Hand-over note: desktop diode laser engraver, mail-order customer

I visited a mail-order seller of craft machines. Its customers are home workshops and small sign makers who engrave wood, leather and card, and cut thin sheet. They keep asking for an open gantry machine that takes long boards. The seller expects 3,000 a year. It pays for returns and posts spares, so owners must be able to change worn parts with hex keys and a spanner.

What they need:
- Work area 810 x 460 mm.
- At least 6 W of blue light on the work. Engraving at 300 mm/s with lines 0.1 mm apart, and empty moves at up to 1,000 mm/s.
- Work up to 35 mm thick inside the frame. Boards 700 mm wide and 10 mm thick, longer than the machine, must pass through from front to back.
- Table space 1,100 x 700 mm, with 550 mm of free height including cables.
- No more than 4 kg. One person lifts it off the table by the front and rear of the frame.
- Their stock adapter: 12 V, 4 A, 5.5 x 2.5 mm plug. The machine may draw 40 W. Jobs come from a computer by USB.
- One press must darken the laser and keep it dark until somebody restarts it. The machine must also stop by itself when it is knocked or jams.
- The laser unit comes off without tools.
- Indoor use, with smoke and fine dust.

Price: they will pay about 190 dollars, so we should build it for 130 or less, laser included.

On our side, we are a small machine builder with sheet cutting, turning, milling and an assembly bench. Tooling money for the whole product is 12,000 dollars, which rules out large moulds.

The designer's answer:

The mass and the work area pull against each other, so I start there. The laser unit should come to about 0.21 kg and the carriage under it to 0.45 kg. The rest of the gantry is about 1.4 kg. These are estimates. I plan on 5 m/s², which reaches 300 mm/s in 9 mm.

**Guides that fit into 4 kg**

Ground steel shafts are the obvious guide. A pair of 12 mm shafts weighs 1.78 kg/m, and two sides plus a beam need 2.06 m, so the shafts alone take 3.7 kg. They lose. Instead I extrude one 15 x 30 mm profile in 6063 aluminium, with a V track top and bottom, and use it on edge for both side rails and the beam. It weighs about 0.57 kg/m. After its grooves and hollow it keeps a second moment of about 18,000 mm⁴. With 0.66 kg in the middle of 880 mm, the beam sags 6.5 x 880³ / (48 x 69,000 x 18,000) = 0.07 mm.

The side rails stand on two 15 mm square cross rails whose undersides are 12 mm above the table. That gap lets the 10 mm boards through, and the feet leave 818 mm between them.

Acetal wheels, 24 mm across, run in the tracks on two shielded 625 bearings each. Lower wheels sit on steel eccentrics that take out the play. Each truck has two of them. The beam hangs 33 mm behind the truck's middle, outside the axles at 26 mm, so the front upper wheels carry little. The beam lies 45 mm above the belt that pulls the truck. With the carriage at one end, acceleration takes off up to 0.9 kg x 5 m/s² x 45 / 52 = 3.9 N, and the lower wheels have to help hold that down.

The set-back is deliberate. The beam of light falls 50.5 mm in front of the rail that carries it. With that rail over the truck's middle, the spot would reach 284.5 mm forward at the front stop and burn the cross rail, whose inner face is at 275 mm. Set back, it stops at 251.5 mm.

**Getting 810 mm out of an 880 mm gauge**

The carriage is 92 mm wide on a 904 mm beam, which leaves 812 mm. A fourth wheel would be steadier, but a lower pair at the upper wheels' spacing runs into the truck's rear upper axle before the stop. One lower wheel in the middle clears it, so the carriage has three.

**Drives**

One motor with a cross shaft could pull both sides. An 8 mm steel shaft of that length weighs 0.36 kg before its bearings, while a second motor weighs 0.22 kg. I take two motors for Y and one for X, all the same NEMA 17.

Each belt is open and lies still in the top track, clamped at both ends. The motor rides along, and the belt passes under one wheel, over a 20-tooth pulley and under the next wheel. The wheels' 6 mm treads match the belt, so no separate idlers are needed. The X pulley has the shorter wrap, 128 degrees, which is seven teeth.

At 0.9 A a motor gives 0.18 N m, or 28 N at the 6.37 mm pitch radius. I expect about 20 N of that at 300 mm/s. X needs 0.66 x 5 = 3.3 N. The worst Y truck, with the carriage at its end, moves 1.34 kg and needs 6.7 N. At 1,000 mm/s only about 7 N is left, so empty moves must accelerate at half the rate. A turn is 40 mm, and sixteenth steps give 0.0125 mm without a reducer.

**Plates, and what the price decides**

Feet, end plates and carriage plates could be moulded, but four large moulds would use up the tooling money. Anodised aluminium plates would work, but they cost more in sheet and finishing. The price decides for 4 mm black acrylic, laser cut and used as it leaves the cutter. One foot outline serves four corners and one end plate serves both sides. Treated as a cantilever 57 mm high and 88 mm wide, an end plate bends 0.07 mm under its half of the X force. At 3 mm thick it would bend 0.17 mm, more than a line's spacing.

Tooling comes down to five extrusion dies and one small mould, for the glass-filled nylon belt clamps.

**Light and heat**

A 7.5 W diode at about 4.1 A and 4.2 V takes 17 W and leaves about 10 W as heat. It sits in a turned brass cartridge inside an extruded aluminium body, 40 x 40 x 64 mm, with air ducts along its length and a 40 mm fan on top. The driver board lies in the body's back, with a thermistor level with the diode.

The lens turns on an M9 x 0.5 thread against a spring and focuses 35 to 135 mm below itself. A powered height axis would add a motor to the carriage, so the module slides 30 mm by hand in a dovetail under a thumb screw. Half a turn frees it. Six turns take the screw's tip out of its slot, and the module lifts out. A red acrylic shield closes the front of the lens room.

**Wiring and stopping**

The controller rides outside the left end plate, with an acrylic guard between them, so only the X motor, laser and X switch wires go on to the carriage. Drag chains would need trays and add moving mass. I use a braided sleeve in a free arch instead, tied at both ends.

The stop key clears a latch that disables the motors and cuts the laser's supply until the start key is pressed. A gyroscope halts the job at a knock or when a blocked truck skews the gantry. Home switches are wired normally closed and trip 0.7 mm before the hard stop. Homing at 25 mm/s and 1,000 mm/s² needs 0.31 mm, plus 0.05 mm for delay.

**Assembly and service**

The carriage rolls onto the beam, the trucks close its ends, and the X belt is clamped. The side rails slide through the trucks, and the cross rails follow with their feet. Then the trucks' eccentrics are set, the Y belts are pulled tight and clamped, the module goes in, and the leads are plugged in and tied last. Wheels, belts and motors come off with hex keys and one flat spanner.

**Check against the brief**

- Work area: met. Travel is 812 x 468 mm, and 811.3 x 467.3 mm after the switches. At the X ends the module passes the truck's upper axle ends by 1 mm. At the right end the closed thumb screw passes a wheel by 0.9 mm, so it must be tight before the machine moves. Both gaps are to be checked on the first machines.
- 300 mm/s: met on force, 6.7 N at worst of about 20 N. A full-width line has no run-up room, so the laser power must follow the speed in the first and last 9 mm.
- 1,000 mm/s: to be tested.
- 0.1 mm lines: the steps are fine enough. Spot size is to be tested. At its nearest focus the lens enlarges the emitter (35 - 8) / 8 = 3.4 times, so one over 0.03 mm wide makes lines overlap and calls for another lens.
- 6 W on the work: to be tested through the lens, as is cutting thin sheet.
- Work 35 mm thick: met, about 43 mm.
- Through boards: met, 818 x 12 mm.
- Table space: met by the frame and gantry. It takes about 1,005 mm with the motor leads and 617 mm deep, because the X motor overhangs the rear feet at the end of travel.
- Height: missed. The arch stands about 480 mm high with the carriage near the middle. At the left end the 990 mm sleeve could reach about 610 mm if it stayed upright, over the 550 mm limit. At the front stop it leans some 110 mm out over the front. With the X motor's overhang at the rear that makes about 726 mm, so the cables miss the 700 mm depth. The arch must give way to a drag chain along the beam after all, with its place and added mass to be worked out.
- Mass: about 3.5 kg by estimate, without the skirt, encoders and chain. To be weighed with them.
- Power: 3.1 A x 12 V = 37 W by estimate, without the encoders, so 40 W isn't shown yet. To be measured with them at full laser power.
- Stop latch and knock stop: provided, to be tested. A blocked truck should trip the gyroscope too, but nothing senses a carriage jammed on the beam, or a gantry blocked without skewing, so that part is missed. Each motor needs an encoder, so that the job stops and the laser goes dark when one lags. The encoders' fit on the motors, their sockets and their leads have still to be worked out.
- Laser unit off without tools: met, by six turns of the thumb screw and a plug pulled by hand.
- Repair with hex keys and a spanner: met for wheels, belts and motors, missed for the home switches, whose wires are soldered. Each needs a plug-in joint there. The clamp screws that slacken a belt are flanged M5 x 16 button heads, as cross-head ones would call for a screwdriver too. Wheels need three openings: 8 mm for their nuts, 7/16 inch for the eccentrics and, at the left truck, 5.5 mm for the nuts of the controller, which covers the axle heads. One flat spanner with all three, and 4 mm for the switches' nuts, comes in the box.
- Adapter and USB: met, with a 5.5 x 2.5 mm jack and a USB socket on the controller.
- Lifting by front and rear: to be tested, as fingers have only 12 mm under the cross rails. If that is too tight, the rails need grips.
- Smoke and dust: to be tested. The bearings are shielded, but the tracks have no wipers. They need some if dust packs under the wheels.
- Price and tooling: not costed. Parts, dies and mould must be quoted at 3,000 a year before release. Acrylic plates, shared outlines, wheels that double as idlers and one track profile serve them.

Weak spots that stay open:
- The beam is open, so everyone nearby needs goggles. The shield covers only the front. This one can't stand: a red acrylic skirt, narrower than the body so that it clears the trucks' lower axle ends, must close in the light down to the work at every thickness. It needs shaded vents, as the fan's air leaves through the body's underside, and must come off by hand to reach the lens's ring. Its shape and fastening have still to be worked out. Light still escapes at a board's edge, so goggles come in the box. How to close that gap is open too.
- The end stops have no buffers, and the axles clamp acrylic, so these are tightened to 1 N m only. The stops need buffers, with room made for them, as X has just 1.3 mm of travel to spare. The axles must be tested for loosening as the acrylic creeps, and get metal sleeves if they do.
- The motors have no encoders, so lost steps show only in the work. That can't stand either, as a jam must stop the job.
- The adapter and USB leads travel with the gantry and need slack. A clip on the left end plate must take their pull and has still to be drawn.

**Open light and a free arch**

The model that follows still lacks the skirt, the encoders, the drag chain, the stops' buffers, the clip for the leads and the home switches' plug-in joints, and every one of them holds up its release. They must share the 0.5 kg left below 4 kg.

design.py (build123d, millimetres) builds the pieces and their assembly, and ends with product, the parts list, where each made piece names the folder of its shop programs. Its other words: bodies: what moves as one, the first standing still; joins: how the copies of a body hold; joints: a tree, each at 0 in the pose drawn; stops: copies that meet at the end of a range; couples: gears, screws, belts and cables; followers: pushed along until they touch; springs: their two ends; cables: drawn only; order: each copy with the way it comes from, and how far; show: about six seconds of the product at work; beside: lies by the product; yearly: how many are made in a year; spec: the ratings, loads, sizes and flows of such a product; drives: what moves each axis; tools: tool points with their payload. Part 1 of 3:

FILE: design.py
"""Desktop diode laser engraver with a work area of 810 x 460 mm: a belt-driven gantry on V wheels."""
import math
from build123d import *

# ---- Rails
RAIL_W, RAIL_H = 15, 30  # section of the side rails and the beam; the cross rails are RAIL_W square
CORE_Z = 7.5  # screw cores above and below the rail's centre
CORE_D, CORE_THREAD, CORE_DEPTH = 4.2, 5, 13  # tapped M5 at both ends
TRACK_MOUTH, TRACK_W, TRACK_DEPTH = 9.88, 6.6, 3.7  # V track, with the belt on its floor; the eccentrics press the wheels 0.04 into its flanks
SLOT_MOUTH, SLOT_LIP, SLOT_W, SLOT_DEPTH = 3.2, 1.1, 5.7, 3.7  # T-slot for ISO 4032 M3 nuts
SLOT_RELIEF = 4.6  # room for the screw tips in the cross rails
RAIL_VOID = (12.4, 6.8)  # hollow between the cores
CROSS_CORE_D = 3
RAIL_R, DIE_R = 1, 0.4  # outer corners, and most other rounded corners of an extrusion
GAUGE = 880  # between the side rails' centres
SIDE_L, SIDE_Z = 580, 42
CROSS_L, CROSS_Z = GAUGE + RAIL_W, 19.5
PLATE_T, PLATE_R = 4, 2  # black acrylic plates and their corner radius
PLATE_GAP = 12  # from a rail's centre to the plate that carries its wheels
BEAM_L, BEAM_Z = GAUGE + 2 * PLATE_GAP, 99
BEAM_BACK = 33  # beam behind the middle of the trucks
M25_CLEAR, M3_CLEAR, M5_CLEAR = 2.9, 3.4, 5.3

# ---- Pose
GANTRY_Y, CARRIAGE_X = -16, -22.5
BEAM_Y = GANTRY_Y + BEAM_BACK

# ---- Feet and belt clamps (across: outward from the side rail's centre)
FOOT_OUT, FOOT_IN, FOOT_H = 22, 31, 57
FOOT_SLOPE = (18, 22.5)  # the sloping inner corner
FOOT_SCREWS = (0, -21)  # into the cross rail
FOOT_HOLE, FOOT_HOLE_D = (13.5, 12.5), 4  # for fixing the frame to a bench
CLAMP_W, CLAMP_T, CLAMP_BELOW, CLAMP_ABOVE = 14, 3, 7, 13  # below and above its screw
CLAMP_CHANNEL = (6.4, 1, 4.2)  # width, depth, start above the screw: it squeezes the belt by a quarter
CLAMP_DRAFT = 2
BELT_SLOT, BELT_SLOT_UP = (7, 3), 6  # in feet and end plates, above the clamp's screw

# ---- Wheels
WHEEL_D, WHEEL_W, WHEEL_TREAD, WHEEL_LEAD = 24, 10.2, 6, 0.3
WHEEL_RIB_D, WHEEL_PRESS = 13.5, 0.08  # rib between the outer rings, and their interference
BEARING_BORE, BEARING_D, BEARING_W = 5, 16, 5  # 625 ball bearing
BEARING_RING_D, BEARING_PLAY = 8.5, 0.013
BEARING_SHIELD_D = BEARING_RING_D + BEARING_PLAY
SHIM_D, SHIM_T = 8, 1
AXLE_OFF = 25  # axles above and below a rail's centre
SPACER_L = PLATE_GAP - BEARING_W - SHIM_T / 2
SPACER_D, SPACER_BORE, NOSE_D, NOSE_L = 9.2, 5.1, 7.8, 0.6  # the nose bears on the inner ring alone
ECCENTRIC_AF, ECCENTRIC_OFFSET, ECCENTRIC_BOSS_L, ECCENTRIC_HOLE = 11.112, 0.75, 3, 8  # 7/16 inch hexagon
WASHER_T, FLANGE_D = 1, 11.8  # flanged heads and nuts bridge the eccentrics' holes; all axles are tightened to 1 N m, which the acrylic bears

# ---- End plates (along: to the rear from the middle of the truck)
TRUCK_HALF, TRUCK_LOW, TRUCK_TOP = 56, 10, 114
WING_END, WING_TOP, TRUCK_CHAMFER = -32, 67, 14
TRUCK_AXLE = 26
TRUCK_MOTOR_Z = 93
TRUCK_LEAD, LEAD_SLOT = (44, 88), (5, 11)  # passes the right motor's plug
TRUCK_TIE, TIE_SLOT = (50.5, 106), (3, 4)  # the strap crosses the inner face 2 behind the strip that the back plate lands on
TRUCK_SWITCH_Z = 39

# ---- Carriage (across from its middle)
BACK_HALF, BACK_TOP_HALF, BACK_LOW = 46, 33.5, 59
FRONT_HALF, FRONT_LOW = 41, 80
TONGUE_HALF, TONGUE_LOW = 24, 52
SHOULDER_Z, CARRIAGE_TOP = 133, 160
CARRIAGE_AXLE = 28
CARRIAGE_MOTOR_Z = 138.5
CARRIAGE_TIE = (26.5, 151)
CARRIAGE_SWITCH_Z = 72  # well below the gantry's cable tie and the right motor's lead
SPARE_HOLES, SPARE_D = ((-22, 150), (-22, 139)), 3
KEYHOLE_Z, KEYHOLE_D, KEYHOLE_NECK = 154, 7, 3
LOWER_BOLT_CLEAR = M5_CLEAR + 2 * ECCENTRIC_OFFSET  # lets the eccentric move the lower axle

# ---- Drives: NEMA 17 stepper, GT2 pulley and belt
MOTOR_S, MOTOR_L, MOTOR_PITCH, MOTOR_TAP = 42.3, 34, 31, 4.5
MOTOR_FRONT, MOTOR_REAR, MOTOR_CAP_CORNER, MOTOR_STACK_CORNER = 8, 9, 4, 6
PILOT_D, PILOT_H, PILOT_HOLE = 22, 2, 22.3
SHAFT_D, SHAFT_L, SHAFT_FLAT, SHAFT_FLAT_L = 5, 20, 2, 15
MOTOR_SOCKET = (4, 16, 7)  # boss on the rear cap for a 6-way JST PH plug
PULLEY_TEETH, PULLEY_OD, PULLEY_D = 20, 12.22, 16
PULLEY_HUB, PULLEY_FLANGE, PULLEY_FACE = 7, 1, 7
PULLEY_GROOVE = (1.3, 1.12, 0.75)  # mouth, bottom, depth
PULLEY_SEAT = PLATE_GAP - PULLEY_HUB - PULLEY_FLANGE - PULLEY_FACE / 2  # hub's end from the plate
BELT_PITCH, BELT_W, BELT_BACK, BELT_LAND = 2, 6, 0.376, 0.254  # back and land from the pitch line
BELT_TOOTH = (0.6, 0.3, 0.7)  # half width at root and tip, height
BELT_T = BELT_BACK + BELT_LAND + BELT_TOOTH[2]
BELT_LEVEL = RAIL_H / 2 - TRACK_DEPTH + BELT_T  # its back above the rail's centre
BELT_RAMP, BELT_BEND, BELT_TAIL = 20, 0.5, 6
PITCH_R = PULLEY_TEETH * BELT_PITCH / (2 * math.pi)

# ---- Home switches with hinged levers (x along the case, y from its holes toward the lever)
SWITCH, SWITCH_FOOT, SWITCH_PITCH, SWITCH_BORE = (19.8, 10.2, 6.4), 2.9, 9.5, 2.35
SWITCH_PINS, SWITCH_TAB, SWITCH_EYE = {"COM": -8, "NO": 0.8, "NC": 8}, (0.5, 6.4, 3.2), 1.6
SWITCH_PIN_X, SWITCH_PIN_D = -2.5, 2
LEVER_AT, LEVER, LEVER_ROLL, LEVER_LIFT, LEVER_SWING = (-8.6, 7.6), (16, 0.3, 3.6), 0.6, 12.5, 10.5
SWITCH_TRIP = 9.14  # the lever's tip stands 11.21 high at rest, trips here and may go down to 8.31
SWITCH_OVERRUN = 0.7  # from tripping to the hard stop; homing at 25 mm/s and 1000 mm/s2 needs 0.36, with 2 ms of delay
SWITCH_BACK = SWITCH_TRIP - SWITCH_OVERRUN  # its holes from the plate's edge
SWITCH_HOLE, SWITCH_WASHER_T = 3.1, 0.3  # the M2 screws shift 0.55 each way: the switch is set to click on a feeler of SWITCH_OVERRUN

# ---- Controller (x along the truck, y up, parts toward the plate)
BOARD_T = 1.6
CONTROLLER, CONTROLLER_AT = (90, 50), (-1, 45)
CONTROLLER_HOLES = [(-41, -20), (-41, 4), (32, -12), (32, 4)]  # the lower nuts leave a spanner 13 of room round each eccentric's axis
STANDOFF_D, STANDOFF_L, GUARD_T = 6, 5, 1.5  # the guard lies between two nylon standoffs
BOARD_OFF = 2 * STANDOFF_L + GUARD_T  # from the end plate
GUARD_REAR, GUARD_CLEAR = 37, 1  # it ends short of the Y switch, and clears the tall parts
BULK_CAPS, BULK_CAP_D = ((-18, 6.8), (31.5, -4)), 6.3
PH_PITCH, PH_SIDE, PH_TOP = 2, (7.6, 4.8), (6, 4.5)  # JST PH sockets: depth and height, side and top entry
PH_ENTRY, PH_HEAD, PH_GRIP = 4.6, 2, 0.04  # the plug's nose, what stays outside, and the squeeze of its friction lock
PORT_AT = {"Y left": (-1, -8), "Y right": (1, 18.5), "X": (1, 7), "laser": (1, -18.5)}  # 4-way sockets: front (-1) or rear edge, and y
HOME_X = {"X": 25.5, "Y": 32.8}  # 2-way sockets on the top edge
JACK_X, JACK = -38, (9, 14.5, 11)  # DC socket 5.5 x 2.5 on the top edge: width, length, height
JACK_AXIS = 6.5
USB_X = JACK_X + 13  # room for a power plug 14 across beside a USB plug 10.6 wide
JACK_PINS, JACK_SLOT = ((0, -13.7, 0), (0, -7.7, 0), (-4.7, -10.7, 90)), (3, 1)  # its lugs, from its mouth, and their slots

# ---- Height slide
BLOCK_W, BLOCK_T, BLOCK_LOW, BLOCK_L = 38, 11.5, 54, 54
DOVETAIL_W, DOVETAIL_DEPTH, DOVETAIL_ANGLE, DOVETAIL_PLAY = 18, 6, 60, 0.5  # the screw holds the tongue on the floor and the left flank; the play lies at the right
BLOCK_SCREWS = [(x, z) for x in (-15.5, 15.5) for z in (60, 102)]
BLOCK_BOLT_HOLE = 13.5  # over the lower axle's head
THUMB_Z, THUMB_Y, THUMB_L = 68, 3.2, 16  # THUMB_Y: behind the block's face
SLIDE_T, SLIDE_GAP = 2.5, 0.5
SLIDE_SCREWS = [(x, z) for x in (-15.5, 15.5) for z in (8, 46)]
SLIDE_FLAT, SLIDE_SLOT_W = 8.5, 6.4  # floor and width of the slot for the thumb screw's tip
SLIDE_NOTCH = (12, 18, 2.5)  # for the laser's plug: width, depth, corner
LIFT = 30

# ---- Laser module (z from the lower edge of its body, y to the rear)
BODY_S, BODY_L, BODY_R, BODY_Z = 40, 64, 2.5, 54
LASER_Y = BEAM_Y - PLATE_GAP - PLATE_T - BLOCK_T - SLIDE_GAP - SLIDE_T - BODY_S / 2
BODY_WALL, POST_X, POST_Y = 2, 11.5, 11.5  # side walls and corner posts
RECESS_W, RECESS_DEPTH = 35, 1.5  # for cover and shield
WEB = (6.5, 9.5)  # floor of the driver's room
HUB_X, HUB_FRONT = 10, -9.4  # metal round the cartridge
DUCT_W, DUCT_PITCH, DUCTS = 4, 5.3, 3  # air ducts on each side
FIN_X, FIN_T, FIN_TIP = 3.2, 1.4, -17.5
CHAMBER_W, CHAMBER_H, CHAMBER_R = 22, 24, 5  # room for the lens
FACE_SCREW_X, SHIELD_SCREWS, COVER_SCREWS = 14.5, (14.5, 27), (39.5, 52)
FACE_W, COVER_T, SHIELD_T, SHIELD_LOW, SHIELD_TOP = 34.6, 1.52, 2, -1, 31.5
FAN_SPACER_T, FAN_SPACER_BORE, FAN_SPACER_HOLE = 5, 34, 3.6
FAN_T, FAN_PITCH, FAN_BORE, FAN_HUB, FAN_BLADES = 15, 32, 38, 24, 7
FAN_TAP, BODY_TAP, DRIVER_TAP, TAP_RUN_OUT = 7, 6.5, 4, 0.8  # depths of thread, and of the hole below it
CARTRIDGE_D, CARTRIDGE_L, CARTRIDGE_PLAY = 12, 24, 0.04
CARTRIDGE_RIM = (12.5, 2)
CARTRIDGE_Z, GRUB_Z = CHAMBER_H - CARTRIDGE_RIM[1], 35
LENS_THREAD, LENS_PITCH, LENS_THREAD_L = 9, 0.5, 9
SPRING_SEAT, DIODE_SEAT = 11, 15  # from the cartridge's lower end
DIODE_FLANGE, DIODE_CAN, DIODE_CAN_HOLE, DIODE_PLAY = (9, 1.5), (6.8, 3.5), 7, 0.08  # 9 mm TO-5 can
RING_THREAD, RING_THREAD_L = 10, 5.5  # fine thread, of the lens's pitch, for the ring that holds the diode down
RING_L, RING_NOSE, RING_BORE, RING_SLOT = 7, (8.6, 3), 5.5, (1.6, 0.8)
BARREL_Z, BARREL_RING, BARREL_THREAD_L, BARREL_L, BARREL_BORE = -6, (12, 7), 9, 34, 6.2  # the knurled ring stands below the body, for the fingers
LENS_D, LENS_RIM, LENS_CROWN, LENS_SEAT, LENS_PLAY = 7, 1.5, 1.1, 2, 0.1
SPRING_D, SPRING_WIRE, SPRING_FREE = 8, 0.7, 8  # 2.7 N with the barrel three turns out: it stays seated up to 5 g sideways
SPRING_L = CARTRIDGE_Z + SPRING_SEAT - BARREL_Z - BARREL_L
DRIVER, DRIVER_Z, DRIVER_GAP = (22, 60), 32, 3
DRIVER_HOLES = [(x, z) for x in (-8, 8) for z in (6, 46)]
DRIVER_PORT_Z = 50.5
# Flat sockets between the driver and the heat sink, their mouths up: x on the board, and width, depth, height
DIODE_SOCKET, FAN_SOCKET, FLAT_MOUTH_Z = (4.9, (7.95, 7.6, 2)), (-5.2, (7.65, 5.9, 1.9)), 61.4
DIODE_PITCH, FAN_PLUG_PITCH, FLAT_WALL = 2, 1.25, (1.2, 0.3)
PAD, PAD_Z = (10, 15, 3.5), 41  # gap pad, squeezed to DRIVER_GAP: it leads the current sink's heat into the body
NTC_AT, NTC_HOLE = (-6.5, 38), (2.5, 4)  # on the board, and the thermistor's hole in the body, level with the diode's flange
NTC_BEAD, NTC_PITCH, NTC_LEAD = (2.3, 3.6), 1.9, 0.35

# ---- Harness and work
TIE_W, TIE_T, BUNDLE_D, SLEEVE_D = 2.5, 1, 7.5, 16
STRIP_CAP, STRIP_LEG, STRIP_BARB, STRIP_END = (5, 0.5), (0.5, 1.7), 0.35, 35  # rubber strip that keeps the right motor's lead in the beam's slot
SHEET, SHEET_AT = (570, 520, 4), (12, 18)

UP = (Align.CENTER, Align.CENTER, Align.MIN)
DOWN = (Align.CENTER, Align.CENTER, Align.MAX)


def both(half):
    """An outline from its right half."""
    return [*half, *[(-p[0], *p[1:]) for p in reversed(half)]]


def outline(corners):
    """A face from corners (x, y) or (x, y, radius)."""
    with BuildSketch() as sketch:
        Polygon(*[c[:2] for c in corners], align=None)
        for r in sorted({c[2] for c in corners if len(c) > 2}):
            spots = [Vector(c[:2]) for c in corners if c[2:] == (r,)]
            fillet([v for v in sketch.vertices() if any((Vector(v) - s).length < 1e-6 for s in spots)], r)
    face = sketch.face()
    return face if face.normal_at().Z > 0 else -face


def box_corners(x0, x1, y0, y1, r):
    return [(x0, y0, r), (x1, y0, r), (x1, y1, r), (x0, y1, r)]


def square(pitch, at=(0, 0)):
    return [(at[0] + i * pitch / 2, at[1] + j * pitch / 2) for i in (-1, 1) for j in (-1, 1)]


# ---------------------------------------------------------------- Rails
def t_slot(y, relief=False):
    """Corners of a T-slot in the rail's +x face at height y, from below upward."""
    x = RAIL_W / 2
    half = [(x, SLOT_MOUTH / 2, DIE_R), (x - SLOT_LIP, SLOT_MOUTH / 2), (x - SLOT_LIP, SLOT_W / 2), (x - SLOT_DEPTH, SLOT_W / 2)]
    if relief:
        half += [(x - SLOT_DEPTH, SLOT_MOUTH / 2), (x - SLOT_RELIEF, SLOT_MOUTH / 2, DIE_R)]
    return [(p[0], y - p[1], *p[2:]) for p in half] + [(p[0], y + p[1], *p[2:]) for p in reversed(half)]


def track_section():
    top, flank = RAIL_H / 2, (TRACK_MOUTH - TRACK_W) / 2
    track = [(RAIL_W / 2, top, RAIL_R), (TRACK_MOUTH / 2, top), (TRACK_W / 2, top - flank), (TRACK_W / 2, top - TRACK_DEPTH)]
    lower = [(p[0], -p[1], *p[2:]) for p in reversed(track)]
    with BuildSketch() as section:
        add(outline(both(lower + t_slot(-CORE_Z) + t_slot(CORE_Z) + track)))
        RectangleRounded(*RAIL_VOID, RAIL_R, mode=Mode.SUBTRACT)
        with Locations((0, -CORE_Z), (0, CORE_Z)):
            Circle(CORE_D / 2, mode=Mode.SUBTRACT)
    return section.sketch


def cross_section():
    side = t_slot(0, relief=True) + [(RAIL_W / 2, RAIL_W / 2, RAIL_R)]
    turns = ((1, 0), (0, 1), (-1, 0), (0, -1))
    with BuildSketch() as section:
        add(outline([(p[0] * c - p[1] * s, p[0] * s + p[1] * c, *p[2:]) for c, s in turns for p in side]))
        Circle(CROSS_CORE_D / 2, mode=Mode.SUBTRACT)
    return section.sketch


def track_rail(length):
    with BuildPart() as rail:
        extrude(track_section(), amount=length / 2, both=True)
        for end in (Plane.XY, Plane(origin=(0, 0, 0), x_dir=(-1, 0, 0), z_dir=(0, 0, -1))):
            with Locations(end.offset(length / 2)), Locations((0, -CORE_Z), (0, CORE_Z)):
                Cylinder(CORE_THREAD / 2, CORE_DEPTH, align=DOWN, mode=Mode.SUBTRACT)
    return rail.part


def make_side_rail():
    return track_rail(SIDE_L)


def make_beam():
    return track_rail(BEAM_L)


def make_cross_rail():
    with BuildPart() as rail:
        extrude(cross_section(), amount=CROSS_L / 2, both=True)
    return rail.part


# ---------------------------------------------------------------- Plates
def clamp_ear(x, rail_z):
    """Corners of the ear that a belt clamp presses on, from right to left."""
    base, top = rail_z + RAIL_H / 2, rail_z + CORE_Z + CLAMP_ABOVE
    return [(x + CLAMP_W / 2, base, 1), (x + CLAMP_W / 2, top, 1), (x - CLAMP_W / 2, top, 1), (x - CLAMP_W / 2, base, 1)]


def rail_end_holes(x, rail_z):
    with BuildSketch() as holes:
        with Locations((x, rail_z - CORE_Z), (x, rail_z + CORE_Z)):
            Circle(M5_CLEAR / 2)
        with Locations((x, rail_z + CORE_Z + BELT_SLOT_UP)):
            RectangleRounded(*BELT_SLOT, DIE_R)
    return holes.sketch


def motor_holes(z):
    with BuildSketch() as holes:
        with Locations((0, z)):
            Circle(PILOT_HOLE / 2)
        with Locations(*square(MOTOR_PITCH, (0, z))):
            Circle(M3_CLEAR / 2)
    return holes.sketch


def make_foot():
    run, drop = FOOT_SLOPE
    with BuildPart() as foot:
        with BuildSketch():
            add(outline([(-FOOT_IN, 0, 1), (FOOT_OUT, 0, 1), (FOOT_OUT, FOOT_H, 1), *clamp_ear(0, SIDE_Z),
                         (run - FOOT_IN, FOOT_H, PLATE_R), (-FOOT_IN, FOOT_H - drop, PLATE_R)]))
            add(rail_end_holes(0, SIDE_Z), mode=Mode.SUBTRACT)
            with Locations(*[(x, CROSS_Z) for x in FOOT_SCREWS]):
                Circle(M3_CLEAR / 2, mode=Mode.SUBTRACT)
            with Locations(FOOT_HOLE):
                Circle(FOOT_HOLE_D / 2, mode=Mode.SUBTRACT)
        extrude(amount=PLATE_T)
    return foot.part


STANDOFFS = [(CONTROLLER_AT[0] + x, CONTROLLER_AT[1] + y) for x, y in CONTROLLER_HOLES]
TRUCK_SWITCH_HOLES = [(TRUCK_HALF - SWITCH_BACK, TRUCK_SWITCH_Z + k * SWITCH_PITCH / 2) for k in (-1, 1)]
CARRIAGE_SWITCH_HOLES = [(SWITCH_BACK - BACK_HALF, CARRIAGE_SWITCH_Z + k * SWITCH_PITCH / 2) for k in (-1, 1)]


def make_end_plate():
    """One plate for both ends: the right one leaves the controller's holes empty."""
    a, low, c = TRUCK_HALF, TRUCK_LOW, TRUCK_CHAMFER
    corners = [(-a, low + c), (c - a, low), (a - c, low), (a, low + c), (a, TRUCK_TOP)], [(WING_END, TRUCK_TOP), (WING_END, WING_TOP), (-a, WING_TOP)]
    with BuildPart() as plate:
        with BuildSketch():
            add(outline([*[(*p, PLATE_R) for p in corners[0]], *clamp_ear(BEAM_BACK, BEAM_Z), *[(*p, PLATE_R) for p in corners[1]]]))
            add(rail_end_holes(BEAM_BACK, BEAM_Z), mode=Mode.SUBTRACT)
            add(motor_holes(TRUCK_MOTOR_Z), mode=Mode.SUBTRACT)
            with Locations(*[(k * TRUCK_AXLE, SIDE_Z + AXLE_OFF) for k in (-1, 1)]):
                Circle(M5_CLEAR / 2, mode=Mode.SUBTRACT)
            with Locations(*[(k * (TRUCK_AXLE + ECCENTRIC_OFFSET), SIDE_Z - AXLE_OFF) for k in (-1, 1)]):
                Circle(ECCENTRIC_HOLE / 2, mode=Mode.SUBTRACT)
            with Locations(*STANDOFFS):
                Circle(M3_CLEAR / 2, mode=Mode.SUBTRACT)
            with Locations(*TRUCK_SWITCH_HOLES):
                Circle(SWITCH_HOLE / 2, mode=Mode.SUBTRACT)
            with Locations(TRUCK_LEAD):
                RectangleRounded(*LEAD_SLOT, 1, mode=Mode.SUBTRACT)
            with Locations(TRUCK_TIE):
                RectangleRounded(*TIE_SLOT, DIE_R, mode=Mode.SUBTRACT)
        extrude(amount=PLATE_T)
    return plate.part


def make_back_plate():
    half = [(TONGUE_HALF, TONGUE_LOW), (TONGUE_HALF, BACK_LOW), (BACK_HALF, BACK_LOW), (BACK_HALF, SHOULDER_Z), (BACK_TOP_HALF, SHOULDER_Z), (BACK_TOP_HALF, CARRIAGE_TOP)]
    with BuildPart() as plate:
        with BuildSketch():
            add(outline(both([(*p, PLATE_R) for p in half])))
            add(motor_holes(CARRIAGE_MOTOR_Z), mode=Mode.SUBTRACT)
            with Locations(*[(k * CARRIAGE_AXLE, BEAM_Z + AXLE_OFF) for k in (-1, 1)]):
                Circle(M5_CLEAR / 2, mode=Mode.SUBTRACT)
            with Locations((ECCENTRIC_OFFSET, BEAM_Z - AXLE_OFF)):
                Circle(ECCENTRIC_HOLE / 2, mode=Mode.SUBTRACT)
            with Locations(*CARRIAGE_SWITCH_HOLES):
                Circle(SWITCH_HOLE / 2, mode=Mode.SUBTRACT)
            with Locations(*SPARE_HOLES):
                Circle(SPARE_D / 2, mode=Mode.SUBTRACT)
            with Locations(CARRIAGE_TIE):
                RectangleRounded(*TIE_SLOT, DIE_R, mode=Mode.SUBTRACT)
        extrude(amount=PLATE_T)
    return plate.part


def make_front_plate():
    half = [(TONGUE_HALF, TONGUE_LOW), (TONGUE_HALF, FRONT_LOW), (FRONT_HALF, FRONT_LOW), (FRONT_HALF, SHOULDER_Z), (TONGUE_HALF, SHOULDER_Z), (TONGUE_HALF, CARRIAGE_TOP)]
    with BuildPart() as plate:
        with BuildSketch():
            add(outline(both([(*p, PLATE_R) for p in half])))
            with Locations(*[(k * CARRIAGE_AXLE, BEAM_Z + AXLE_OFF) for k in (-1, 1)]):
                Circle(M5_CLEAR / 2, mode=Mode.SUBTRACT)
            with Locations((0, BEAM_Z - AXLE_OFF)):
                Circle(LOWER_BOLT_CLEAR / 2, mode=Mode.SUBTRACT)
            with Locations(*BLOCK_SCREWS):
                Circle(M3_CLEAR / 2, mode=Mode.SUBTRACT)
            with Locations((0, KEYHOLE_Z)):  # parks the laser's lead while the module is off
                Circle(KEYHOLE_D / 2, mode=Mode.SUBTRACT)
                Rectangle(KEYHOLE_NECK, KEYHOLE_D, align=(Align.CENTER, Align.MIN), mode=Mode.SUBTRACT)
        extrude(amount=PLATE_T)
    return plate.part


def clamp_blank():
    with BuildPart() as blank:
        extrude(outline(box_corners(-CLAMP_W / 2, CLAMP_W / 2, -CLAMP_BELOW, CLAMP_ABOVE, 1.5)), amount=CLAMP_T, taper=CLAMP_DRAFT)
    return blank.part


def make_belt_clamp():
    wide, deep, start = CLAMP_CHANNEL
    with BuildPart() as clamp:
        add(clamp_blank())
        extrude(outline(box_corners(-wide / 2, wide / 2, start, CLAMP_ABOVE + 2, 0.5)), amount=deep, taper=CLAMP_DRAFT, mode=Mode.SUBTRACT)
        Cylinder(M5_CLEAR / 2, CLAMP_T, align=UP, mode=Mode.SUBTRACT)
    return clamp.part


# ---------------------------------------------------------------- Wheels
def turned(profile):
    """A body of revolution about z from (radius, z) corners."""
    with BuildPart() as body:
        revolve(Plane.XZ * outline(profile), Axis.Z)
    return body.part


def make_wheel():
    r, w, t, seat = WHEEL_D / 2, WHEEL_W / 2, WHEEL_TREAD / 2, (BEARING_D - WHEEL_PRESS) / 2
    half = [(WHEEL_RIB_D / 2, SHIM_T / 2), (seat, SHIM_T / 2), (seat, w - WHEEL_LEAD), (seat + WHEEL_LEAD, w), (r - w + t, w), (r, t)]
    return turned(half + [(x, -z) for x, z in reversed(half)])


def make_spacer():
    with BuildPart() as spacer:
        Cylinder(SPACER_D / 2, SPACER_L - NOSE_L, align=UP)
        chamfer(spacer.edges().filter_by(GeomType.CIRCLE).sort_by(Axis.Z)[-1], 0.3)
        Cylinder(NOSE_D / 2, SPACER_L, align=UP)
        Cylinder(SPACER_BORE / 2, SPACER_L, align=UP, mode=Mode.SUBTRACT)
    return spacer.part


def make_eccentric():
    """The boss turns in the plate; the bore, at -x of it, carries the axle."""
    with BuildPart() as eccentric:
        with BuildSketch():
            RegularPolygon(ECCENTRIC_AF / 2, 6, major_radius=False)
        extrude(amount=SPACER_L - NOSE_L)
        Cylinder(NOSE_D / 2, SPACER_L, align=UP)
        Cylinder(NOSE_D / 2, ECCENTRIC_BOSS_L, align=DOWN)
        chamfer(eccentric.edges().filter_by(GeomType.CIRCLE).sort_by(Axis.Z)[0], 0.3)
        with Locations((-ECCENTRIC_OFFSET, 0, -ECCENTRIC_BOSS_L)):
            Cylinder(SPACER_BORE / 2, SPACER_L + ECCENTRIC_BOSS_L, align=UP, mode=Mode.SUBTRACT)
    return eccentric.part


# ---------------------------------------------------------------- Height slide
FLARE = 1 / math.tan(math.radians(DOVETAIL_ANGLE))


def block_section():
    """The face against the front plate is y = 0."""
    def half(k, mouth):
        return [(k * BLOCK_W / 2, 0, DIE_R), (k * BLOCK_W / 2, -BLOCK_T, RAIL_R), (k * mouth, -BLOCK_T, DIE_R), (k * (mouth + DOVETAIL_DEPTH * FLARE), DOVETAIL_DEPTH - BLOCK_T, DIE_R)]

    return outline(half(1, DOVETAIL_W / 2 + DOVETAIL_PLAY) + half(-1, DOVETAIL_W / 2)[::-1])


def make_dovetail_block():
    with BuildPart() as block:
        extrude(block_section(), amount=BLOCK_L)
        with Locations(Plane.XZ):
            with Locations(*[(x, z - BLOCK_LOW) for x, z in BLOCK_SCREWS]):
                Cylinder(1.5, BLOCK_T, align=UP, mode=Mode.SUBTRACT)  # M3
            with Locations((0, BEAM_Z - AXLE_OFF - BLOCK_LOW)):
                Cylinder(BLOCK_BOLT_HOLE / 2, BLOCK_T, align=UP, mode=Mode.SUBTRACT)
        with Locations(Plane.YZ), Locations((THUMB_Y - BLOCK_T, THUMB_Z - BLOCK_LOW)):
            Cylinder(2, BLOCK_W / 2, align=UP, mode=Mode.SUBTRACT)  # M4
    return block.part


def slide_section():
    """The face against the laser's body is y = 0."""
    root, high = DOVETAIL_W / 2 - SLIDE_GAP * FLARE, SLIDE_GAP + DOVETAIL_DEPTH
    return outline(both([(BODY_S / 2, 0, DIE_R), (BODY_S / 2, SLIDE_T, RAIL_R), (root, SLIDE_T, DIE_R), (root + high * FLARE, SLIDE_T + high, 0.6)]))


SLIDE_SLOT_AT = (SLIDE_T + SLIDE_GAP + THUMB_Y, THUMB_Z - BODY_Z + LIFT / 2)
SLIDE_SLOT_L = LIFT + 4  # the M4 tip meets its ends
CSK_D = 6.72  # ISO 10642 M3


def make_slide_plate():
    wide, deep, r = SLIDE_NOTCH
    with BuildPart() as plate:
        extrude(slide_section(), amount=BODY_L)
        with BuildSketch(Plane.YZ.offset(SLIDE_FLAT)), Locations(SLIDE_SLOT_AT):
            SlotOverall(SLIDE_SLOT_L, SLIDE_SLOT_W, rotation=90)
        extrude(amount=BODY_S / 2, mode=Mode.SUBTRACT)
        with BuildSketch(Plane.XZ), Locations((0, BODY_L)):
            RectangleRounded(wide, 2 * deep, r)
        extrude(amount=-BLOCK_T, mode=Mode.SUBTRACT)
        with Locations(*[Location((x, SLIDE_T, z), (-90, 0, 0)) for x, z in SLIDE_SCREWS]):
            CounterSinkHole(M3_CLEAR / 2, CSK_D / 2, SLIDE_T, 90)
    return plate.part


# ---------------------------------------------------------------- Laser module
def body_section():
    """Heat sink: the fan blows down the ducts beside the cartridge, over the front fins and over the driver."""
    s, wall, face = BODY_S / 2, BODY_S / 2 - BODY_WALL, RECESS_DEPTH - BODY_S / 2
    fin = [(FIN_X - FIN_T / 2, HUB_FRONT), (FIN_X - FIN_T / 2, FIN_TIP), (FIN_X + FIN_T / 2, FIN_TIP), (FIN_X + FIN_T / 2, HUB_FRONT)]
    inner = [(wall, HUB_FRONT), (wall, -POST_Y), (POST_X, -POST_Y), (POST_X, face)]
    rim = [(RECESS_W / 2, face), (RECESS_W / 2, -s), (s, -s, BODY_R - 0.3), (s, s, BODY_R)]
    with BuildSketch() as section:
        add(outline(both([*[(*p, DIE_R) for p in fin + inner], *rim, (POST_X, s, DIE_R), (POST_X, POST_Y, DIE_R), (POST_X, WEB[1], DIE_R)])))
        with Locations(*[(k * (HUB_X + wall) / 2, WEB[0] - DUCT_W / 2 - n * DUCT_PITCH) for k in (-1, 1) for n in range(DUCTS)]):
            RectangleRounded(wall - HUB_X, DUCT_W, RAIL_R, mode=Mode.SUBTRACT)
        Circle(CARTRIDGE_D / 2 - 0.2, mode=Mode.SUBTRACT)  # reamed afterwards
    return section.sketch


FACE_SCREWS = [(k * FACE_SCREW_X, z) for k in (-1, 1) for z in SHIELD_SCREWS + COVER_SCREWS]


def make_laser_body():
    s = BODY_S / 2
    with BuildPart() as body:
        extrude(body_section(), amount=BODY_L)
        Cylinder(CARTRIDGE_D / 2, BODY_L, align=UP, mode=Mode.SUBTRACT)
        with BuildSketch(Plane.XZ.offset(-WEB[0])):
            RectangleRounded(CHAMBER_W, 2 * CHAMBER_H, CHAMBER_R)
        extrude(amount=BODY_S, mode=Mode.SUBTRACT)
        with Locations(Plane.XZ.offset(s)):
            with Locations(*FACE_SCREWS):
                Cylinder(1.25, s - POST_Y, align=DOWN, mode=Mode.SUBTRACT)  # M2.5
            with Locations((0, GRUB_Z)):
                Cylinder(1.5, s, align=DOWN, mode=Mode.SUBTRACT)  # M3
        with Locations(*[Location((x, s, z), (-90, 0, 0)) for x, z in SLIDE_SCREWS]):
            Cylinder(1.5, BODY_TAP, align=DOWN, mode=Mode.SUBTRACT)  # M3
            Cylinder(1.25, BODY_TAP + TAP_RUN_OUT, align=DOWN, mode=Mode.SUBTRACT)
        with Locations(*[Location((x, WEB[1], z), (-90, 0, 0)) for x, z in DRIVER_HOLES]):
            Cylinder(1, DRIVER_TAP, align=DOWN, mode=Mode.SUBTRACT)  # M2
            Cylinder(0.8, DRIVER_TAP + TAP_RUN_OUT, align=DOWN, mode=Mode.SUBTRACT)
        with Locations(Location((-NTC_AT[0], WEB[1], NTC_AT[1]), (-90, 0, 0))):
            Cylinder(NTC_HOLE[0] / 2, NTC_HOLE[1], align=DOWN, mode=Mode.SUBTRACT)
        with Locations(*[(x, y, BODY_L) for x, y in square(FAN_PITCH)]):
            Cylinder(1.5, FAN_TAP, align=DOWN, mode=Mode.SUBTRACT)  # M3
            Cylinder(1.25, FAN_TAP + TAP_RUN_OUT, align=DOWN, mode=Mode.SUBTRACT)
    return body.part


def face_plate(low, top, screws, thickness):
    with BuildPart() as plate:
        with BuildSketch():
            add(outline(box_corners(-FACE_W / 2, FACE_W / 2, low, top, 0.5)))
            with Locations(*[(k * FACE_SCREW_X, z) for k in (-1, 1) for z in screws]):
                Circle(M25_CLEAR / 2, mode=Mode.SUBTRACT)
        extrude(amount=thickness)
    return plate.part


def make_front_cover():
    return face_plate(SHIELD_TOP + 0.2, BODY_L - 0.2, COVER_SCREWS, COVER_T)


def make_shield():
    return face_plate(SHIELD_LOW, SHIELD_TOP, SHIELD_SCREWS, SHIELD_T)


def make_fan_spacer():
    """Its room spreads the fan's air and passes the leads of diode and fan."""
    with BuildPart() as spacer:
        with BuildSketch():
            RectangleRounded(BODY_S, BODY_S, BODY_R + 0.5)
            Circle(FAN_SPACER_BORE / 2, mode=Mode.SUBTRACT)
            with Locations(*square(FAN_PITCH)):
                Circle(FAN_SPACER_HOLE / 2, mode=Mode.SUBTRACT)
        extrude(amount=FAN_SPACER_T)
    return spacer.part


def make_cartridge():
    rim_d, rim_l = CARTRIDGE_RIM
    r = (CARTRIDGE_D - CARTRIDGE_PLAY) / 2
    core, seat, ring_core = (LENS_THREAD - LENS_PITCH) / 2, (DIODE_FLANGE[0] + DIODE_PLAY) / 2, (RING_THREAD - LENS_PITCH) / 2
    runs_out, step = CARTRIDGE_L - RING_THREAD_L, DIODE_SEAT + DIODE_FLANGE[1]
    return turned([(LENS_THREAD / 2, 0), (rim_d / 2, 0), (rim_d / 2, rim_l), (r, rim_l), (r, CARTRIDGE_L - 0.4), (r - 0.4, CARTRIDGE_L),
                   (RING_THREAD / 2, CARTRIDGE_L), (RING_THREAD / 2, runs_out), (ring_core, runs_out), (ring_core, step + 0.5), (seat, step),
                   (seat, DIODE_SEAT), (DIODE_CAN_HOLE / 2, DIODE_SEAT), (DIODE_CAN_HOLE / 2, SPRING_SEAT),
                   (core, SPRING_SEAT), (core, LENS_THREAD_L), (LENS_THREAD / 2, LENS_THREAD_L)])


def make_diode_ring():
    """Its nose presses the diode's flange on the seat; the slot takes a ring spanner."""
    (nose_d, nose_l), r = RING_NOSE, RING_THREAD / 2
    with BuildPart() as part:
        add(turned([(RING_BORE / 2, 0), (nose_d / 2, 0), (nose_d / 2, nose_l - r + nose_d / 2), (r, nose_l), (r, RING_L), (RING_BORE / 2, RING_L)]))
        with Locations((0, 0, RING_L)):
            Box(RING_SLOT[0], 2 * RING_THREAD, RING_SLOT[1], align=DOWN, mode=Mode.SUBTRACT)
    return part.part


def make_lens_barrel():
    ring_d, ring_l = BARREL_RING
    r, seat = LENS_THREAD / 2, (LENS_D + LENS_PLAY) / 2
    return turned([(BARREL_BORE / 2, 0), (ring_d / 2, 0), (ring_d / 2, ring_l - 0.4), (ring_d / 2 - 0.4, ring_l), (r, ring_l), (r, BARREL_L - 0.4), (r - 0.4, BARREL_L),
                   (seat, BARREL_L), (seat, BARREL_L - LENS_SEAT), (BARREL_BORE / 2, BARREL_L - LENS_SEAT)])


def make_lens_spring():
    return ring(SPRING_D - 2 * SPRING_WIRE, SPRING_D, SPRING_L)


def bare_board(size, holes, hole_d):
    with BuildPart() as board:
        with BuildSketch():
            RectangleRounded(*size, PLATE_R)
            with Locations(*holes):
                Circle(hole_d / 2, mode=Mode.SUBTRACT)
        extrude(amount=BOARD_T)
    return board.part


def make_controller():
    with BuildPart() as board:
        add(bare_board(CONTROLLER, CONTROLLER_HOLES, 3.2))
        with BuildSketch(), Locations(*[Location((JACK_X + x, CONTROLLER[1] / 2 + y), turn) for x, y, turn in JACK_PINS]):
            SlotOverall(*JACK_SLOT)
        extrude(amount=BOARD_T, mode=Mode.SUBTRACT)
    return board.part


def make_controller_guard():
    """It shields the controller's parts from the axle heads and the belt's dust; the jack and the bulk capacitors stand through it."""
    left, top = -CONTROLLER[0] / 2, CONTROLLER[1] / 2
    step_x, step_y = JACK_X + JACK[0] / 2 + GUARD_CLEAR, top - JACK[1] - GUARD_CLEAR
    with BuildPart() as guard:
        with BuildSketch():
            add(outline([(left, -top, PLATE_R), (GUARD_REAR, -top, PLATE_R), (GUARD_REAR, top, PLATE_R), (step_x, top, PLATE_R), (step_x, step_y, DIE_R), (left, step_y, PLATE_R)]))
            with Locations(*CONTROLLER_HOLES):
                Circle(M3_CLEAR / 2, mode=Mode.SUBTRACT)
            with Locations(*BULK_CAPS):
                Circle((BULK_CAP_D + GUARD_CLEAR) / 2, mode=Mode.SUBTRACT)
        extrude(amount=GUARD_T)
    return guard.part


def make_laser_driver():
    return bare_board(DRIVER, [(x, z - DRIVER_Z) for x, z in DRIVER_HOLES], 2.2)


# ---------------------------------------------------------------- Standard parts
def ring(bore, outside, length):
    with BuildPart() as part:
        Cylinder(outside / 2, length, align=UP)
        Cylinder(bore / 2, length, align=UP, mode=Mode.SUBTRACT)
    return part.part


def hex_key(across, top, depth):
    with BuildPart() as key:
        with BuildSketch(Plane.XY.offset(top)):
            RegularPolygon(across / 2, 6, major_radius=False)
        extrude(amount=-depth)
    return key.part


def shank(d, length):
    return [(0, -length), (0.38 * d, -length), (d / 2, 0.12 * d - length), (d / 2, 0)]


def make_cap_screw(d, length):
    """ISO 4762."""
    head, key = {2: (3.8, 1.5), 2.5: (4.5, 2), 3: (5.5, 2.5), 5: (8.5, 4)}[d]
    with BuildPart() as screw:
        add(turned([*shank(d, length), (head / 2, 0), (head / 2, 0.9 * d), (head / 2 - 0.08 * d, d), (0, d)]))
        add(hex_key(key, d, 0.55 * d), mode=Mode.SUBTRACT)
    return screw.part


def domed(d, length, head, high, crown):
    with BuildPart() as screw:
        with BuildSketch(Plane.XZ):
            with BuildLine():
                Polyline((crown / 2, high), (0, high), *shank(d, length), (head / 2, 0), (head / 2, 0.15 * high))
                RadiusArc((head / 2, 0.15 * high), (crown / 2, high), -0.62 * head)
            make_face()
        revolve(axis=Axis.Z)
    return screw.part


def make_button_screw(d, length):
    """ISO 7380."""
    head, high, key = {3: (5.7, 1.65, 2), 5: (9.5, 2.75, 3)}[d]
    with BuildPart() as screw:
        add(domed(d, length, head, high, 1.25 * key))
        add(hex_key(key, high, 0.6 * high), mode=Mode.SUBTRACT)
    return screw.part


def make_flanged_screw(length):
    """ISO 7380-2 M5."""
    with BuildPart() as screw:
        add(make_button_screw(5, length))
        Cylinder(FLANGE_D / 2, 1, align=UP)
    return screw.part


def make_countersunk_screw():
    """ISO 10642 M3 x 8."""
    with BuildPart() as screw:
        add(turned([*shank(3, 8)[:3], (1.5, 1.5 - CSK_D / 2), (CSK_D / 2, 0), (0, 0)]))
        add(hex_key(2, 0, 1.1), mode=Mode.SUBTRACT)
    return screw.part


def make_set_screw():
    """ISO 4026 M3 x 4."""
    with BuildPart() as screw:
        add(turned([*shank(3, 4), (0, 0)]))
        add(hex_key(1.5, 0, 1.5), mode=Mode.SUBTRACT)
    return screw.part


def make_nut(d, across, high, collar=0):
    with BuildPart() as nut:
        add(hex_key(across, high, high))
        cut = 0.06 * across
        add(turned([(0, 0), (across / 2, 0), (0.6 * across, cut), (0.6 * across, high - cut), (across / 2, high), (0, high)]), mode=Mode.INTERSECT)
        if collar:
            with Locations((0, 0, high)):
                Cone(0.47 * across, 0.4 * across, collar, align=UP)
        Cylinder(d / 2, high + collar, align=UP, mode=Mode.SUBTRACT)
    return nut.part


def make_flange_nut():
    """DIN 6926 M5."""
    with BuildPart() as nut:
        add(make_nut(5, 8, 5.6, 1.5))
        add(turned([(2.5, 0), (FLANGE_D / 2, 0), (FLANGE_D / 2, 1), (4, 1.8), (2.5, 1.8)]))
    return nut.part


def make_thumb_screw():
    with BuildPart() as screw:
        Cylinder(8, 3.5, align=UP)
        chamfer(screw.edges().filter_by(GeomType.CIRCLE), 0.4)
        with PolarLocations(8, 46):
            Box(0.6, 0.6, 3.5, rotation=(0, 0, 45), align=UP, mode=Mode.SUBTRACT)
        add(turned([*shank(4, THUMB_L), (0, 0)]))
    return screw.part


def make_outer_ring():
    with BuildPart() as outer:
        add(ring(BEARING_SHIELD_D, BEARING_D, BEARING_W))
        chamfer(outer.edges().filter_by(GeomType.CIRCLE).sort_by(SortBy.RADIUS)[-2:], 0.3)
        with Locations((0, 0, 0), (0, 0, BEARING_W - 0.25)):  # the shields lie back
            add(ring(BEARING_SHIELD_D, WHEEL_RIB_D, 0.25), mode=Mode.SUBTRACT)
    return outer.part


def motor_slice(top, tall, corner):
    with BuildPart() as block:
        with Locations((0, 0, top)):
            Box(MOTOR_S, MOTOR_S, tall, align=DOWN)
        chamfer(block.edges().filter_by(Axis.Z), corner)
    return block.part


def ph_width(ways):
    return ways * PH_PITCH + 1.9


def ph_nose(ways, length, grip=0):
    """What enters a JST PH socket, with the rib that keys it."""
    with BuildPart() as nose:
        Box(ph_width(ways) - 1.1 + grip, 3.2 + grip, length, align=DOWN)
        with Locations((0, 1.8, 0)):
            Box(ph_width(ways) - 3.8, 0.4, length, align=DOWN)
    return nose.part


MOTOR_PORT = Plane((MOTOR_S / 2 + MOTOR_SOCKET[0], 0, MOTOR_REAR / 2 - MOTOR_L), (0, 1, 0), (1, 0, 0)).location


def make_motor_caps():
    with BuildPart() as caps:
        add(motor_slice(0, MOTOR_FRONT, MOTOR_CAP_CORNER))
        Cylinder(PILOT_D / 2, PILOT_H, align=UP)
        with Locations((0, 0, PILOT_H)):
            Hole(SHAFT_D / 2 + 0.1, PILOT_H + MOTOR_FRONT - 1)
        with Locations(*square(MOTOR_PITCH)):
            Hole(1.5, MOTOR_TAP)
        add(motor_slice(MOTOR_REAR - MOTOR_L, MOTOR_REAR, MOTOR_CAP_CORNER))
        with Locations(*[(x, y, -MOTOR_L) for x, y in square(MOTOR_PITCH)], (0, 0, -MOTOR_L)):
            Cylinder(2.8, 1.2, align=UP, mode=Mode.SUBTRACT)  # case screws and rear bearing
        with Locations(MOTOR_PORT):
            Box(MOTOR_SOCKET[1], MOTOR_SOCKET[2], MOTOR_SOCKET[0], align=DOWN)
            add(ph_nose(6, PH_ENTRY), mode=Mode.SUBTRACT)
    return caps.part


def make_motor_stator():
    return motor_slice(-MOTOR_FRONT, MOTOR_L - MOTOR_FRONT - MOTOR_REAR, MOTOR_STACK_CORNER)


def make_motor_shaft():
    with BuildPart() as shaft:
        with Locations((0, 0, SHAFT_L)):
            Cylinder(SHAFT_D / 2, SHAFT_L + MOTOR_FRONT - 1.2, align=DOWN)
        chamfer(shaft.edges().group_by(Axis.Z)[-1], 0.3)
        with Locations((0, SHAFT_FLAT + SHAFT_D / 2, SHAFT_L)):
            Box(SHAFT_D, SHAFT_D, SHAFT_FLAT_L, align=DOWN, mode=Mode.SUBTRACT)
    return shaft.part


PULLEY_SCREWS = [(Plane((0, 0, PULLEY_HUB / 2), z_dir=way).location, start) for way, start in (((1, 0, 0), SHAFT_D / 2), ((0, 1, 0), SHAFT_FLAT))]


def make_pulley():
    mouth, bottom, depth = PULLEY_GROOVE
    groove = outline([(0.3, mouth / 2), (-depth, bottom / 2), (-depth, -bottom / 2), (0.3, -mouth / 2)])
    with BuildPart() as pulley:
        Cylinder(PULLEY_D / 2, PULLEY_HUB + PULLEY_FLANGE, align=UP)
        with BuildSketch(Plane.XY.offset(PULLEY_HUB + PULLEY_FLANGE)):
            Circle(PULLEY_OD / 2)
            with PolarLocations(PULLEY_OD / 2, PULLEY_TEETH):
                add(groove, mode=Mode.SUBTRACT)
        extrude(amount=PULLEY_FACE)
        with Locations((0, 0, PULLEY_HUB + PULLEY_FLANGE + PULLEY_FACE)):
            Cylinder(PULLEY_D / 2, PULLEY_FLANGE, align=UP)
        Cylinder(SHAFT_D / 2, 3 * PULLEY_D, mode=Mode.SUBTRACT)
        with Locations(*[place for place, _ in PULLEY_SCREWS]):
            Cylinder(1.5, PULLEY_D, align=UP, mode=Mode.SUBTRACT)
    return pulley.part


def make_pulley_screws():
    """One bears on the shaft's flat."""
    key = hex_key(1.5, 5, 2.5)
    with BuildPart() as screws:
        for place, start in PULLEY_SCREWS:
            with Locations(place * Pos(0, 0, start)):
                Cylinder(1.5, 5, align=UP)
                add(key, mode=Mode.SUBTRACT)
    return screws.part


def belt_shape(height, runs):
    """A GT2 belt, teeth down, the same to both sides of x = 0. runs: (length, degrees turned to the left) of its pitch line from (0, height)."""
    def at(s, off):
        x, y, a = 0, height, 0
        for k, (length, degrees) in enumerate(runs):
            step = min(s, length) if k < len(runs) - 1 else s
            turn = math.radians(degrees) * step / length
            chord = step if not turn else 2 * step / turn * math.sin(turn / 2)
            x, y, a, s = x + chord * math.cos(a + turn / 2), y + chord * math.sin(a + turn / 2), a + turn, s - step
        return x - off * math.sin(a), y + off * math.cos(a)

    root, tip, high = BELT_TOOTH
    ends = [sum(length for length, _ in runs[:k]) for k in range(len(runs) + 1)]
    form = [(-root, 0), (-tip, high), (tip, high), (root, 0)]
    teeth = [at(n * BELT_PITCH + u, -BELT_LAND - h) for n in range(int((ends[-1] - root) / BELT_PITCH) + 1) for u, h in form if n or u > 0]
    teeth += [at(ends[-1], -BELT_LAND), at(ends[-1], BELT_BACK)]
    edges = Wire.make_polygon([*[(-x, y) for x, y in reversed(teeth)], *teeth], close=False).edges()
    for (_, degrees), a, b in zip(runs, ends, ends[1:]):
        for side in (1, -1):
            back = [(side * x, y) for x, y in (at(s, BELT_BACK) for s in (a, (a + b) / 2, b))]
            edges.append(Edge.make_three_point_arc(*back) if degrees else Edge.make_line(back[0], back[2]))
    with BuildPart() as belt:
        extrude(Pos(0, 0, -BELT_W / 2) * Face(Wire(edges)), amount=BELT_W, dir=(0, 0, 1), clean=False)
    return belt.part


def make_belt(rail_length):
    """The belt as it lies in the track. Each end rises through the plate's slot and turns up under the clamp."""
    slot_top = CORE_Z + BELT_SLOT_UP + BELT_SLOT[1] / 2
    r = BELT_BEND + BELT_BACK
    rise = slot_top - BELT_BEND - BELT_LEVEL
    ramp = math.atan(rise / BELT_RAMP)
    kink = (1, math.degrees(ramp))
    flat = rail_length / 2 + PLATE_T + BELT_BACK - r * (1 - math.sin(ramp)) - BELT_RAMP - 1
    return belt_shape(BELT_LEVEL - BELT_BACK, [(flat, 0), kink, (math.hypot(rise, BELT_RAMP), 0), (r * (math.pi / 2 - ramp), 90 - kink[1]), (CORE_Z + CLAMP_ABOVE - slot_top + BELT_TAIL, 0)])


def make_belt_loop(axle, height):
    """The stretch of the same belt that travels with the motor: under a wheel, over the pulley, under the next wheel"""
    r, up = WHEEL_D / 2 + BELT_BACK, height - AXLE_OFF
    span = math.hypot(axle, up)
    wrap = math.atan2(up, axle) + math.asin((r + PITCH_R) / span)
    runs = [(PITCH_R * wrap, -math.degrees(wrap)), (math.sqrt(span ** 2 - (r + PITCH_R) ** 2), 0), (r * wrap, math.degrees(wrap))]
    with BuildPart() as loop:
        add(belt_shape(height + PITCH_R, runs))
        split(bisect_by=Plane.XZ.offset(-BELT_LEVEL), keep=Keep.BOTTOM)
    return loop.part

def make_switch_case():
    long, high, thick = SWITCH
    with BuildPart() as case:
        with Locations((0, high / 2 - SWITCH_FOOT, 0)):
            Box(long, high, thick, align=UP)
        chamfer(case.edges().filter_by(Axis.Z), 0.4)
        with Locations((-SWITCH_PITCH / 2, 0, 0), (SWITCH_PITCH / 2, 0, 0)):
            Cylinder(SWITCH_BORE / 2, thick, align=UP, mode=Mode.SUBTRACT)
        with Locations((SWITCH_PIN_X, high - SWITCH_FOOT - 1.4, thick / 2)):
            Box(SWITCH_PIN_D + 0.9, 2.8, SWITCH_PIN_D + 0.1, mode=Mode.SUBTRACT)  # the plunger's guide
        with Locations((*LEVER_AT, thick / 2)):
            Cylinder(LEVER_ROLL + 0.05, LEVER[2] + 0.2, mode=Mode.SUBTRACT)  # groove for the lever's hinge
        with BuildSketch(Plane.XY.offset(thick - 1.2)):
            with Locations((0, high / 2 - SWITCH_FOOT)):
                Rectangle(long, high)
                Rectangle(long - 0.4, high - 0.4, mode=Mode.SUBTRACT)
        extrude(amount=0.15, mode=Mode.SUBTRACT)  # joint of case and cover
    return case.part


def make_switch_terminals():
    tip = -SWITCH_FOOT - SWITCH_TAB[1]
    with BuildPart() as tabs:
        with Locations(*[(x, tip, SWITCH[2] / 2) for x in SWITCH_PINS.values()]):
            Box(*SWITCH_TAB, align=(Align.CENTER, Align.MIN, Align.CENTER))
        with Locations(Location((0, tip + 2.2, SWITCH[2] / 2), (0, 90, 0))):
            Cylinder(SWITCH_EYE / 2, SWITCH[0], mode=Mode.SUBTRACT)
    return tabs.part


def make_switch_plunger():
    under = LEVER_AT[1] + (SWITCH_PIN_X - LEVER_AT[0]) * math.tan(math.radians(LEVER_LIFT)) - 0.1
    foot = SWITCH[1] - SWITCH_FOOT - 1
    with BuildPart() as plunger:
        with Locations(Location((*LEVER_AT, SWITCH[2] / 2), (0, 0, LEVER_LIFT))):
            Cylinder(LEVER_ROLL, LEVER[2])
            Box(*LEVER, align=(Align.MIN, Align.CENTER, Align.CENTER))
        with Locations(Location((SWITCH_PIN_X, under, SWITCH[2] / 2), (90, 0, 0))):
            Cylinder(SWITCH_PIN_D / 2, under - foot, align=UP)
    return plunger.part


def make_socket(ways, size):
    """JST PH socket, its mouth on z = 0."""
    with BuildPart() as socket:
        Box(ph_width(ways), size[1], size[0], align=DOWN)
        add(ph_nose(ways, PH_ENTRY), mode=Mode.SUBTRACT)
    return socket.part


def make_plug(ways):
    with BuildPart() as plug:
        add(ph_nose(ways, PH_ENTRY, PH_GRIP))
        Box(ph_width(ways) - 0.1, 4.4, PH_HEAD, align=UP)
    return plug.part


def flat_nose(size, grip=0):
    """What enters a flat socket; a missing corner keys it."""
    wide, high, long = size[0] - 2 * FLAT_WALL[0] + grip, size[2] - 2 * FLAT_WALL[1] + grip, size[1] - 2
    with BuildPart() as nose:
        Box(wide, high, long, align=DOWN)
        with Locations((wide / 2, high / 2, 0)):
            Box(1.2, 1, long, align=DOWN, mode=Mode.SUBTRACT)
    return nose.part


def make_flat_socket(size):
    """Its mouth on z = 0."""
    with BuildPart() as socket:
        Box(size[0], size[2], size[1], align=DOWN)
        add(flat_nose(size), mode=Mode.SUBTRACT)
    return socket.part


def make_flat_plug(size):
    with BuildPart() as plug:
        add(flat_nose(size, PH_GRIP))
        Box(size[0] - FLAT_WALL[0], size[2] - FLAT_WALL[1], PH_HEAD, align=UP)
    return plug.part


def make_thermistor():
    """Its legs end on the driver's underside, z = 0."""
    (d, long), reach = NTC_BEAD, DRIVER_GAP + NTC_HOLE[1] - 0.4
    with BuildPart() as bead:
        with Locations((0, 0, -reach)):
            Cylinder(d / 2, long, align=UP)
        fillet(bead.edges().group_by(Axis.Z)[0], 0.4 * d)
        with Locations((0, -NTC_PITCH / 2), (0, NTC_PITCH / 2)):
            Cylinder(NTC_LEAD / 2, reach - long / 2, align=DOWN)
    return bead.part


def make_thermal_pad():
    with BuildPart() as pad:
        Box(*PAD, align=UP)
    return pad.part


def make_power_jack():
    """Its mouth lies on y = 0 and faces +y."""
    wide, long, high = JACK
    with BuildPart() as jack:
        Box(wide, 3.5, high, align=(Align.CENTER, Align.MAX, Align.MIN))
        Box(wide, long, JACK_AXIS, align=(Align.CENTER, Align.MAX, Align.MIN))
        with Locations(Location((0, 0, JACK_AXIS), (90, 0, 0))):
            Cylinder(4, long, align=UP)
            Cylinder(3.2, 9.5, align=UP, mode=Mode.SUBTRACT)
        with Locations(Location((0, -1, JACK_AXIS), (90, 0, 0))):
            Cylinder(1.22, 9, align=UP)
    return jack.part


def make_fan_frame():
    with BuildPart() as frame:
        with BuildSketch():
            RectangleRounded(BODY_S, BODY_S, 3.5)
            Circle(FAN_BORE / 2, mode=Mode.SUBTRACT)
            with Locations(*square(FAN_PITCH)):
                Circle(M3_CLEAR / 2, mode=Mode.SUBTRACT)
        extrude(amount=FAN_T)
        with Locations((0, 0, 2)), PolarLocations(BODY_S / 2, 4), Locations((0, -11.5, 0), (0, 11.5, 0)):
            Cylinder(1.6, FAN_T - 4, align=UP, mode=Mode.SUBTRACT)  # flutes beside the corner posts
        with Locations(*[(x, y, FAN_T) for x, y in square(FAN_PITCH)]):
            Cylinder(3, 1, align=DOWN, mode=Mode.SUBTRACT)
        Cylinder(FAN_HUB / 2, 2, align=UP)
        with PolarLocations((FAN_HUB + FAN_BORE) / 4, 3, start_angle=90):
            Box((FAN_BORE - FAN_HUB) / 2 + 1, 3, 2, align=UP)
        Cylinder(1.5, FAN_T - 4, align=UP)  # bearing tube
    return frame.part


def make_fan_rotor():
    low, high, tip = 2.4, FAN_T - 0.3, FAN_BORE / 2 - 0.6
    with BuildPart() as blade:
        for r, lean in ((FAN_HUB / 2 - 2.5, 58), (tip + 1, 44)):
            with BuildSketch(Plane((r, 0, (low + high) / 2 - 0.5), (0, math.cos(math.radians(lean)), math.sin(math.radians(lean))), (1, 0, 0))):
                half = 4.8 / math.sin(math.radians(lean))
                with BuildLine():
                    ThreePointArc((-half, 0), (0, 1.5), (half, 0))
                    ThreePointArc((half, 0), (0, 0.7), (-half, 0))
                make_face()
        loft()
        Cylinder(tip, FAN_T, align=UP, mode=Mode.INTERSECT)
    with BuildPart() as rotor:
        with Locations((0, 0, low)):
            Cylinder(FAN_HUB / 2, high - low, align=UP)
        fillet(rotor.edges().group_by(Axis.Z)[-1], 1.2)
        with PolarLocations(0, FAN_BLADES):
            add(blade.part)
        Cylinder(1.55, FAN_T - 3.9, align=UP, mode=Mode.SUBTRACT)
        with Locations((0, 0, high)):
            Hole(1, 0.5)
    return rotor.part


def make_diode():
    """The flange's seat lies on z = 0 and the light leaves toward -z."""
    with BuildPart() as diode:
        Cylinder(DIODE_FLANGE[0] / 2, DIODE_FLANGE[1], align=UP)
        Cylinder(DIODE_CAN[0] / 2, DIODE_CAN[1], align=DOWN)
        with Locations((0, 0, -DIODE_CAN[1])):
            Cylinder(1.8, 0.5, align=UP, mode=Mode.SUBTRACT)  # window
        with Locations((-1.27, 0, 0), (1.27, 0, 0)):
            Cylinder(0.3, 8, align=UP)
    return diode.part


def make_lens():
    """The flat face, on z = LENS_RIM, looks at the diode."""
    with BuildPart() as lens:
        with BuildSketch(Plane.XZ):
            with BuildLine():
                Polyline((BARREL_BORE / 2, 0), (LENS_D / 2, 0), (LENS_D / 2, LENS_RIM), (0, LENS_RIM), (0, -LENS_CROWN))
                TangentArc((0, -LENS_CROWN), (BARREL_BORE / 2, 0), tangent=(1, 0))
            make_face()
        revolve(axis=Axis.Z)
    return lens.part
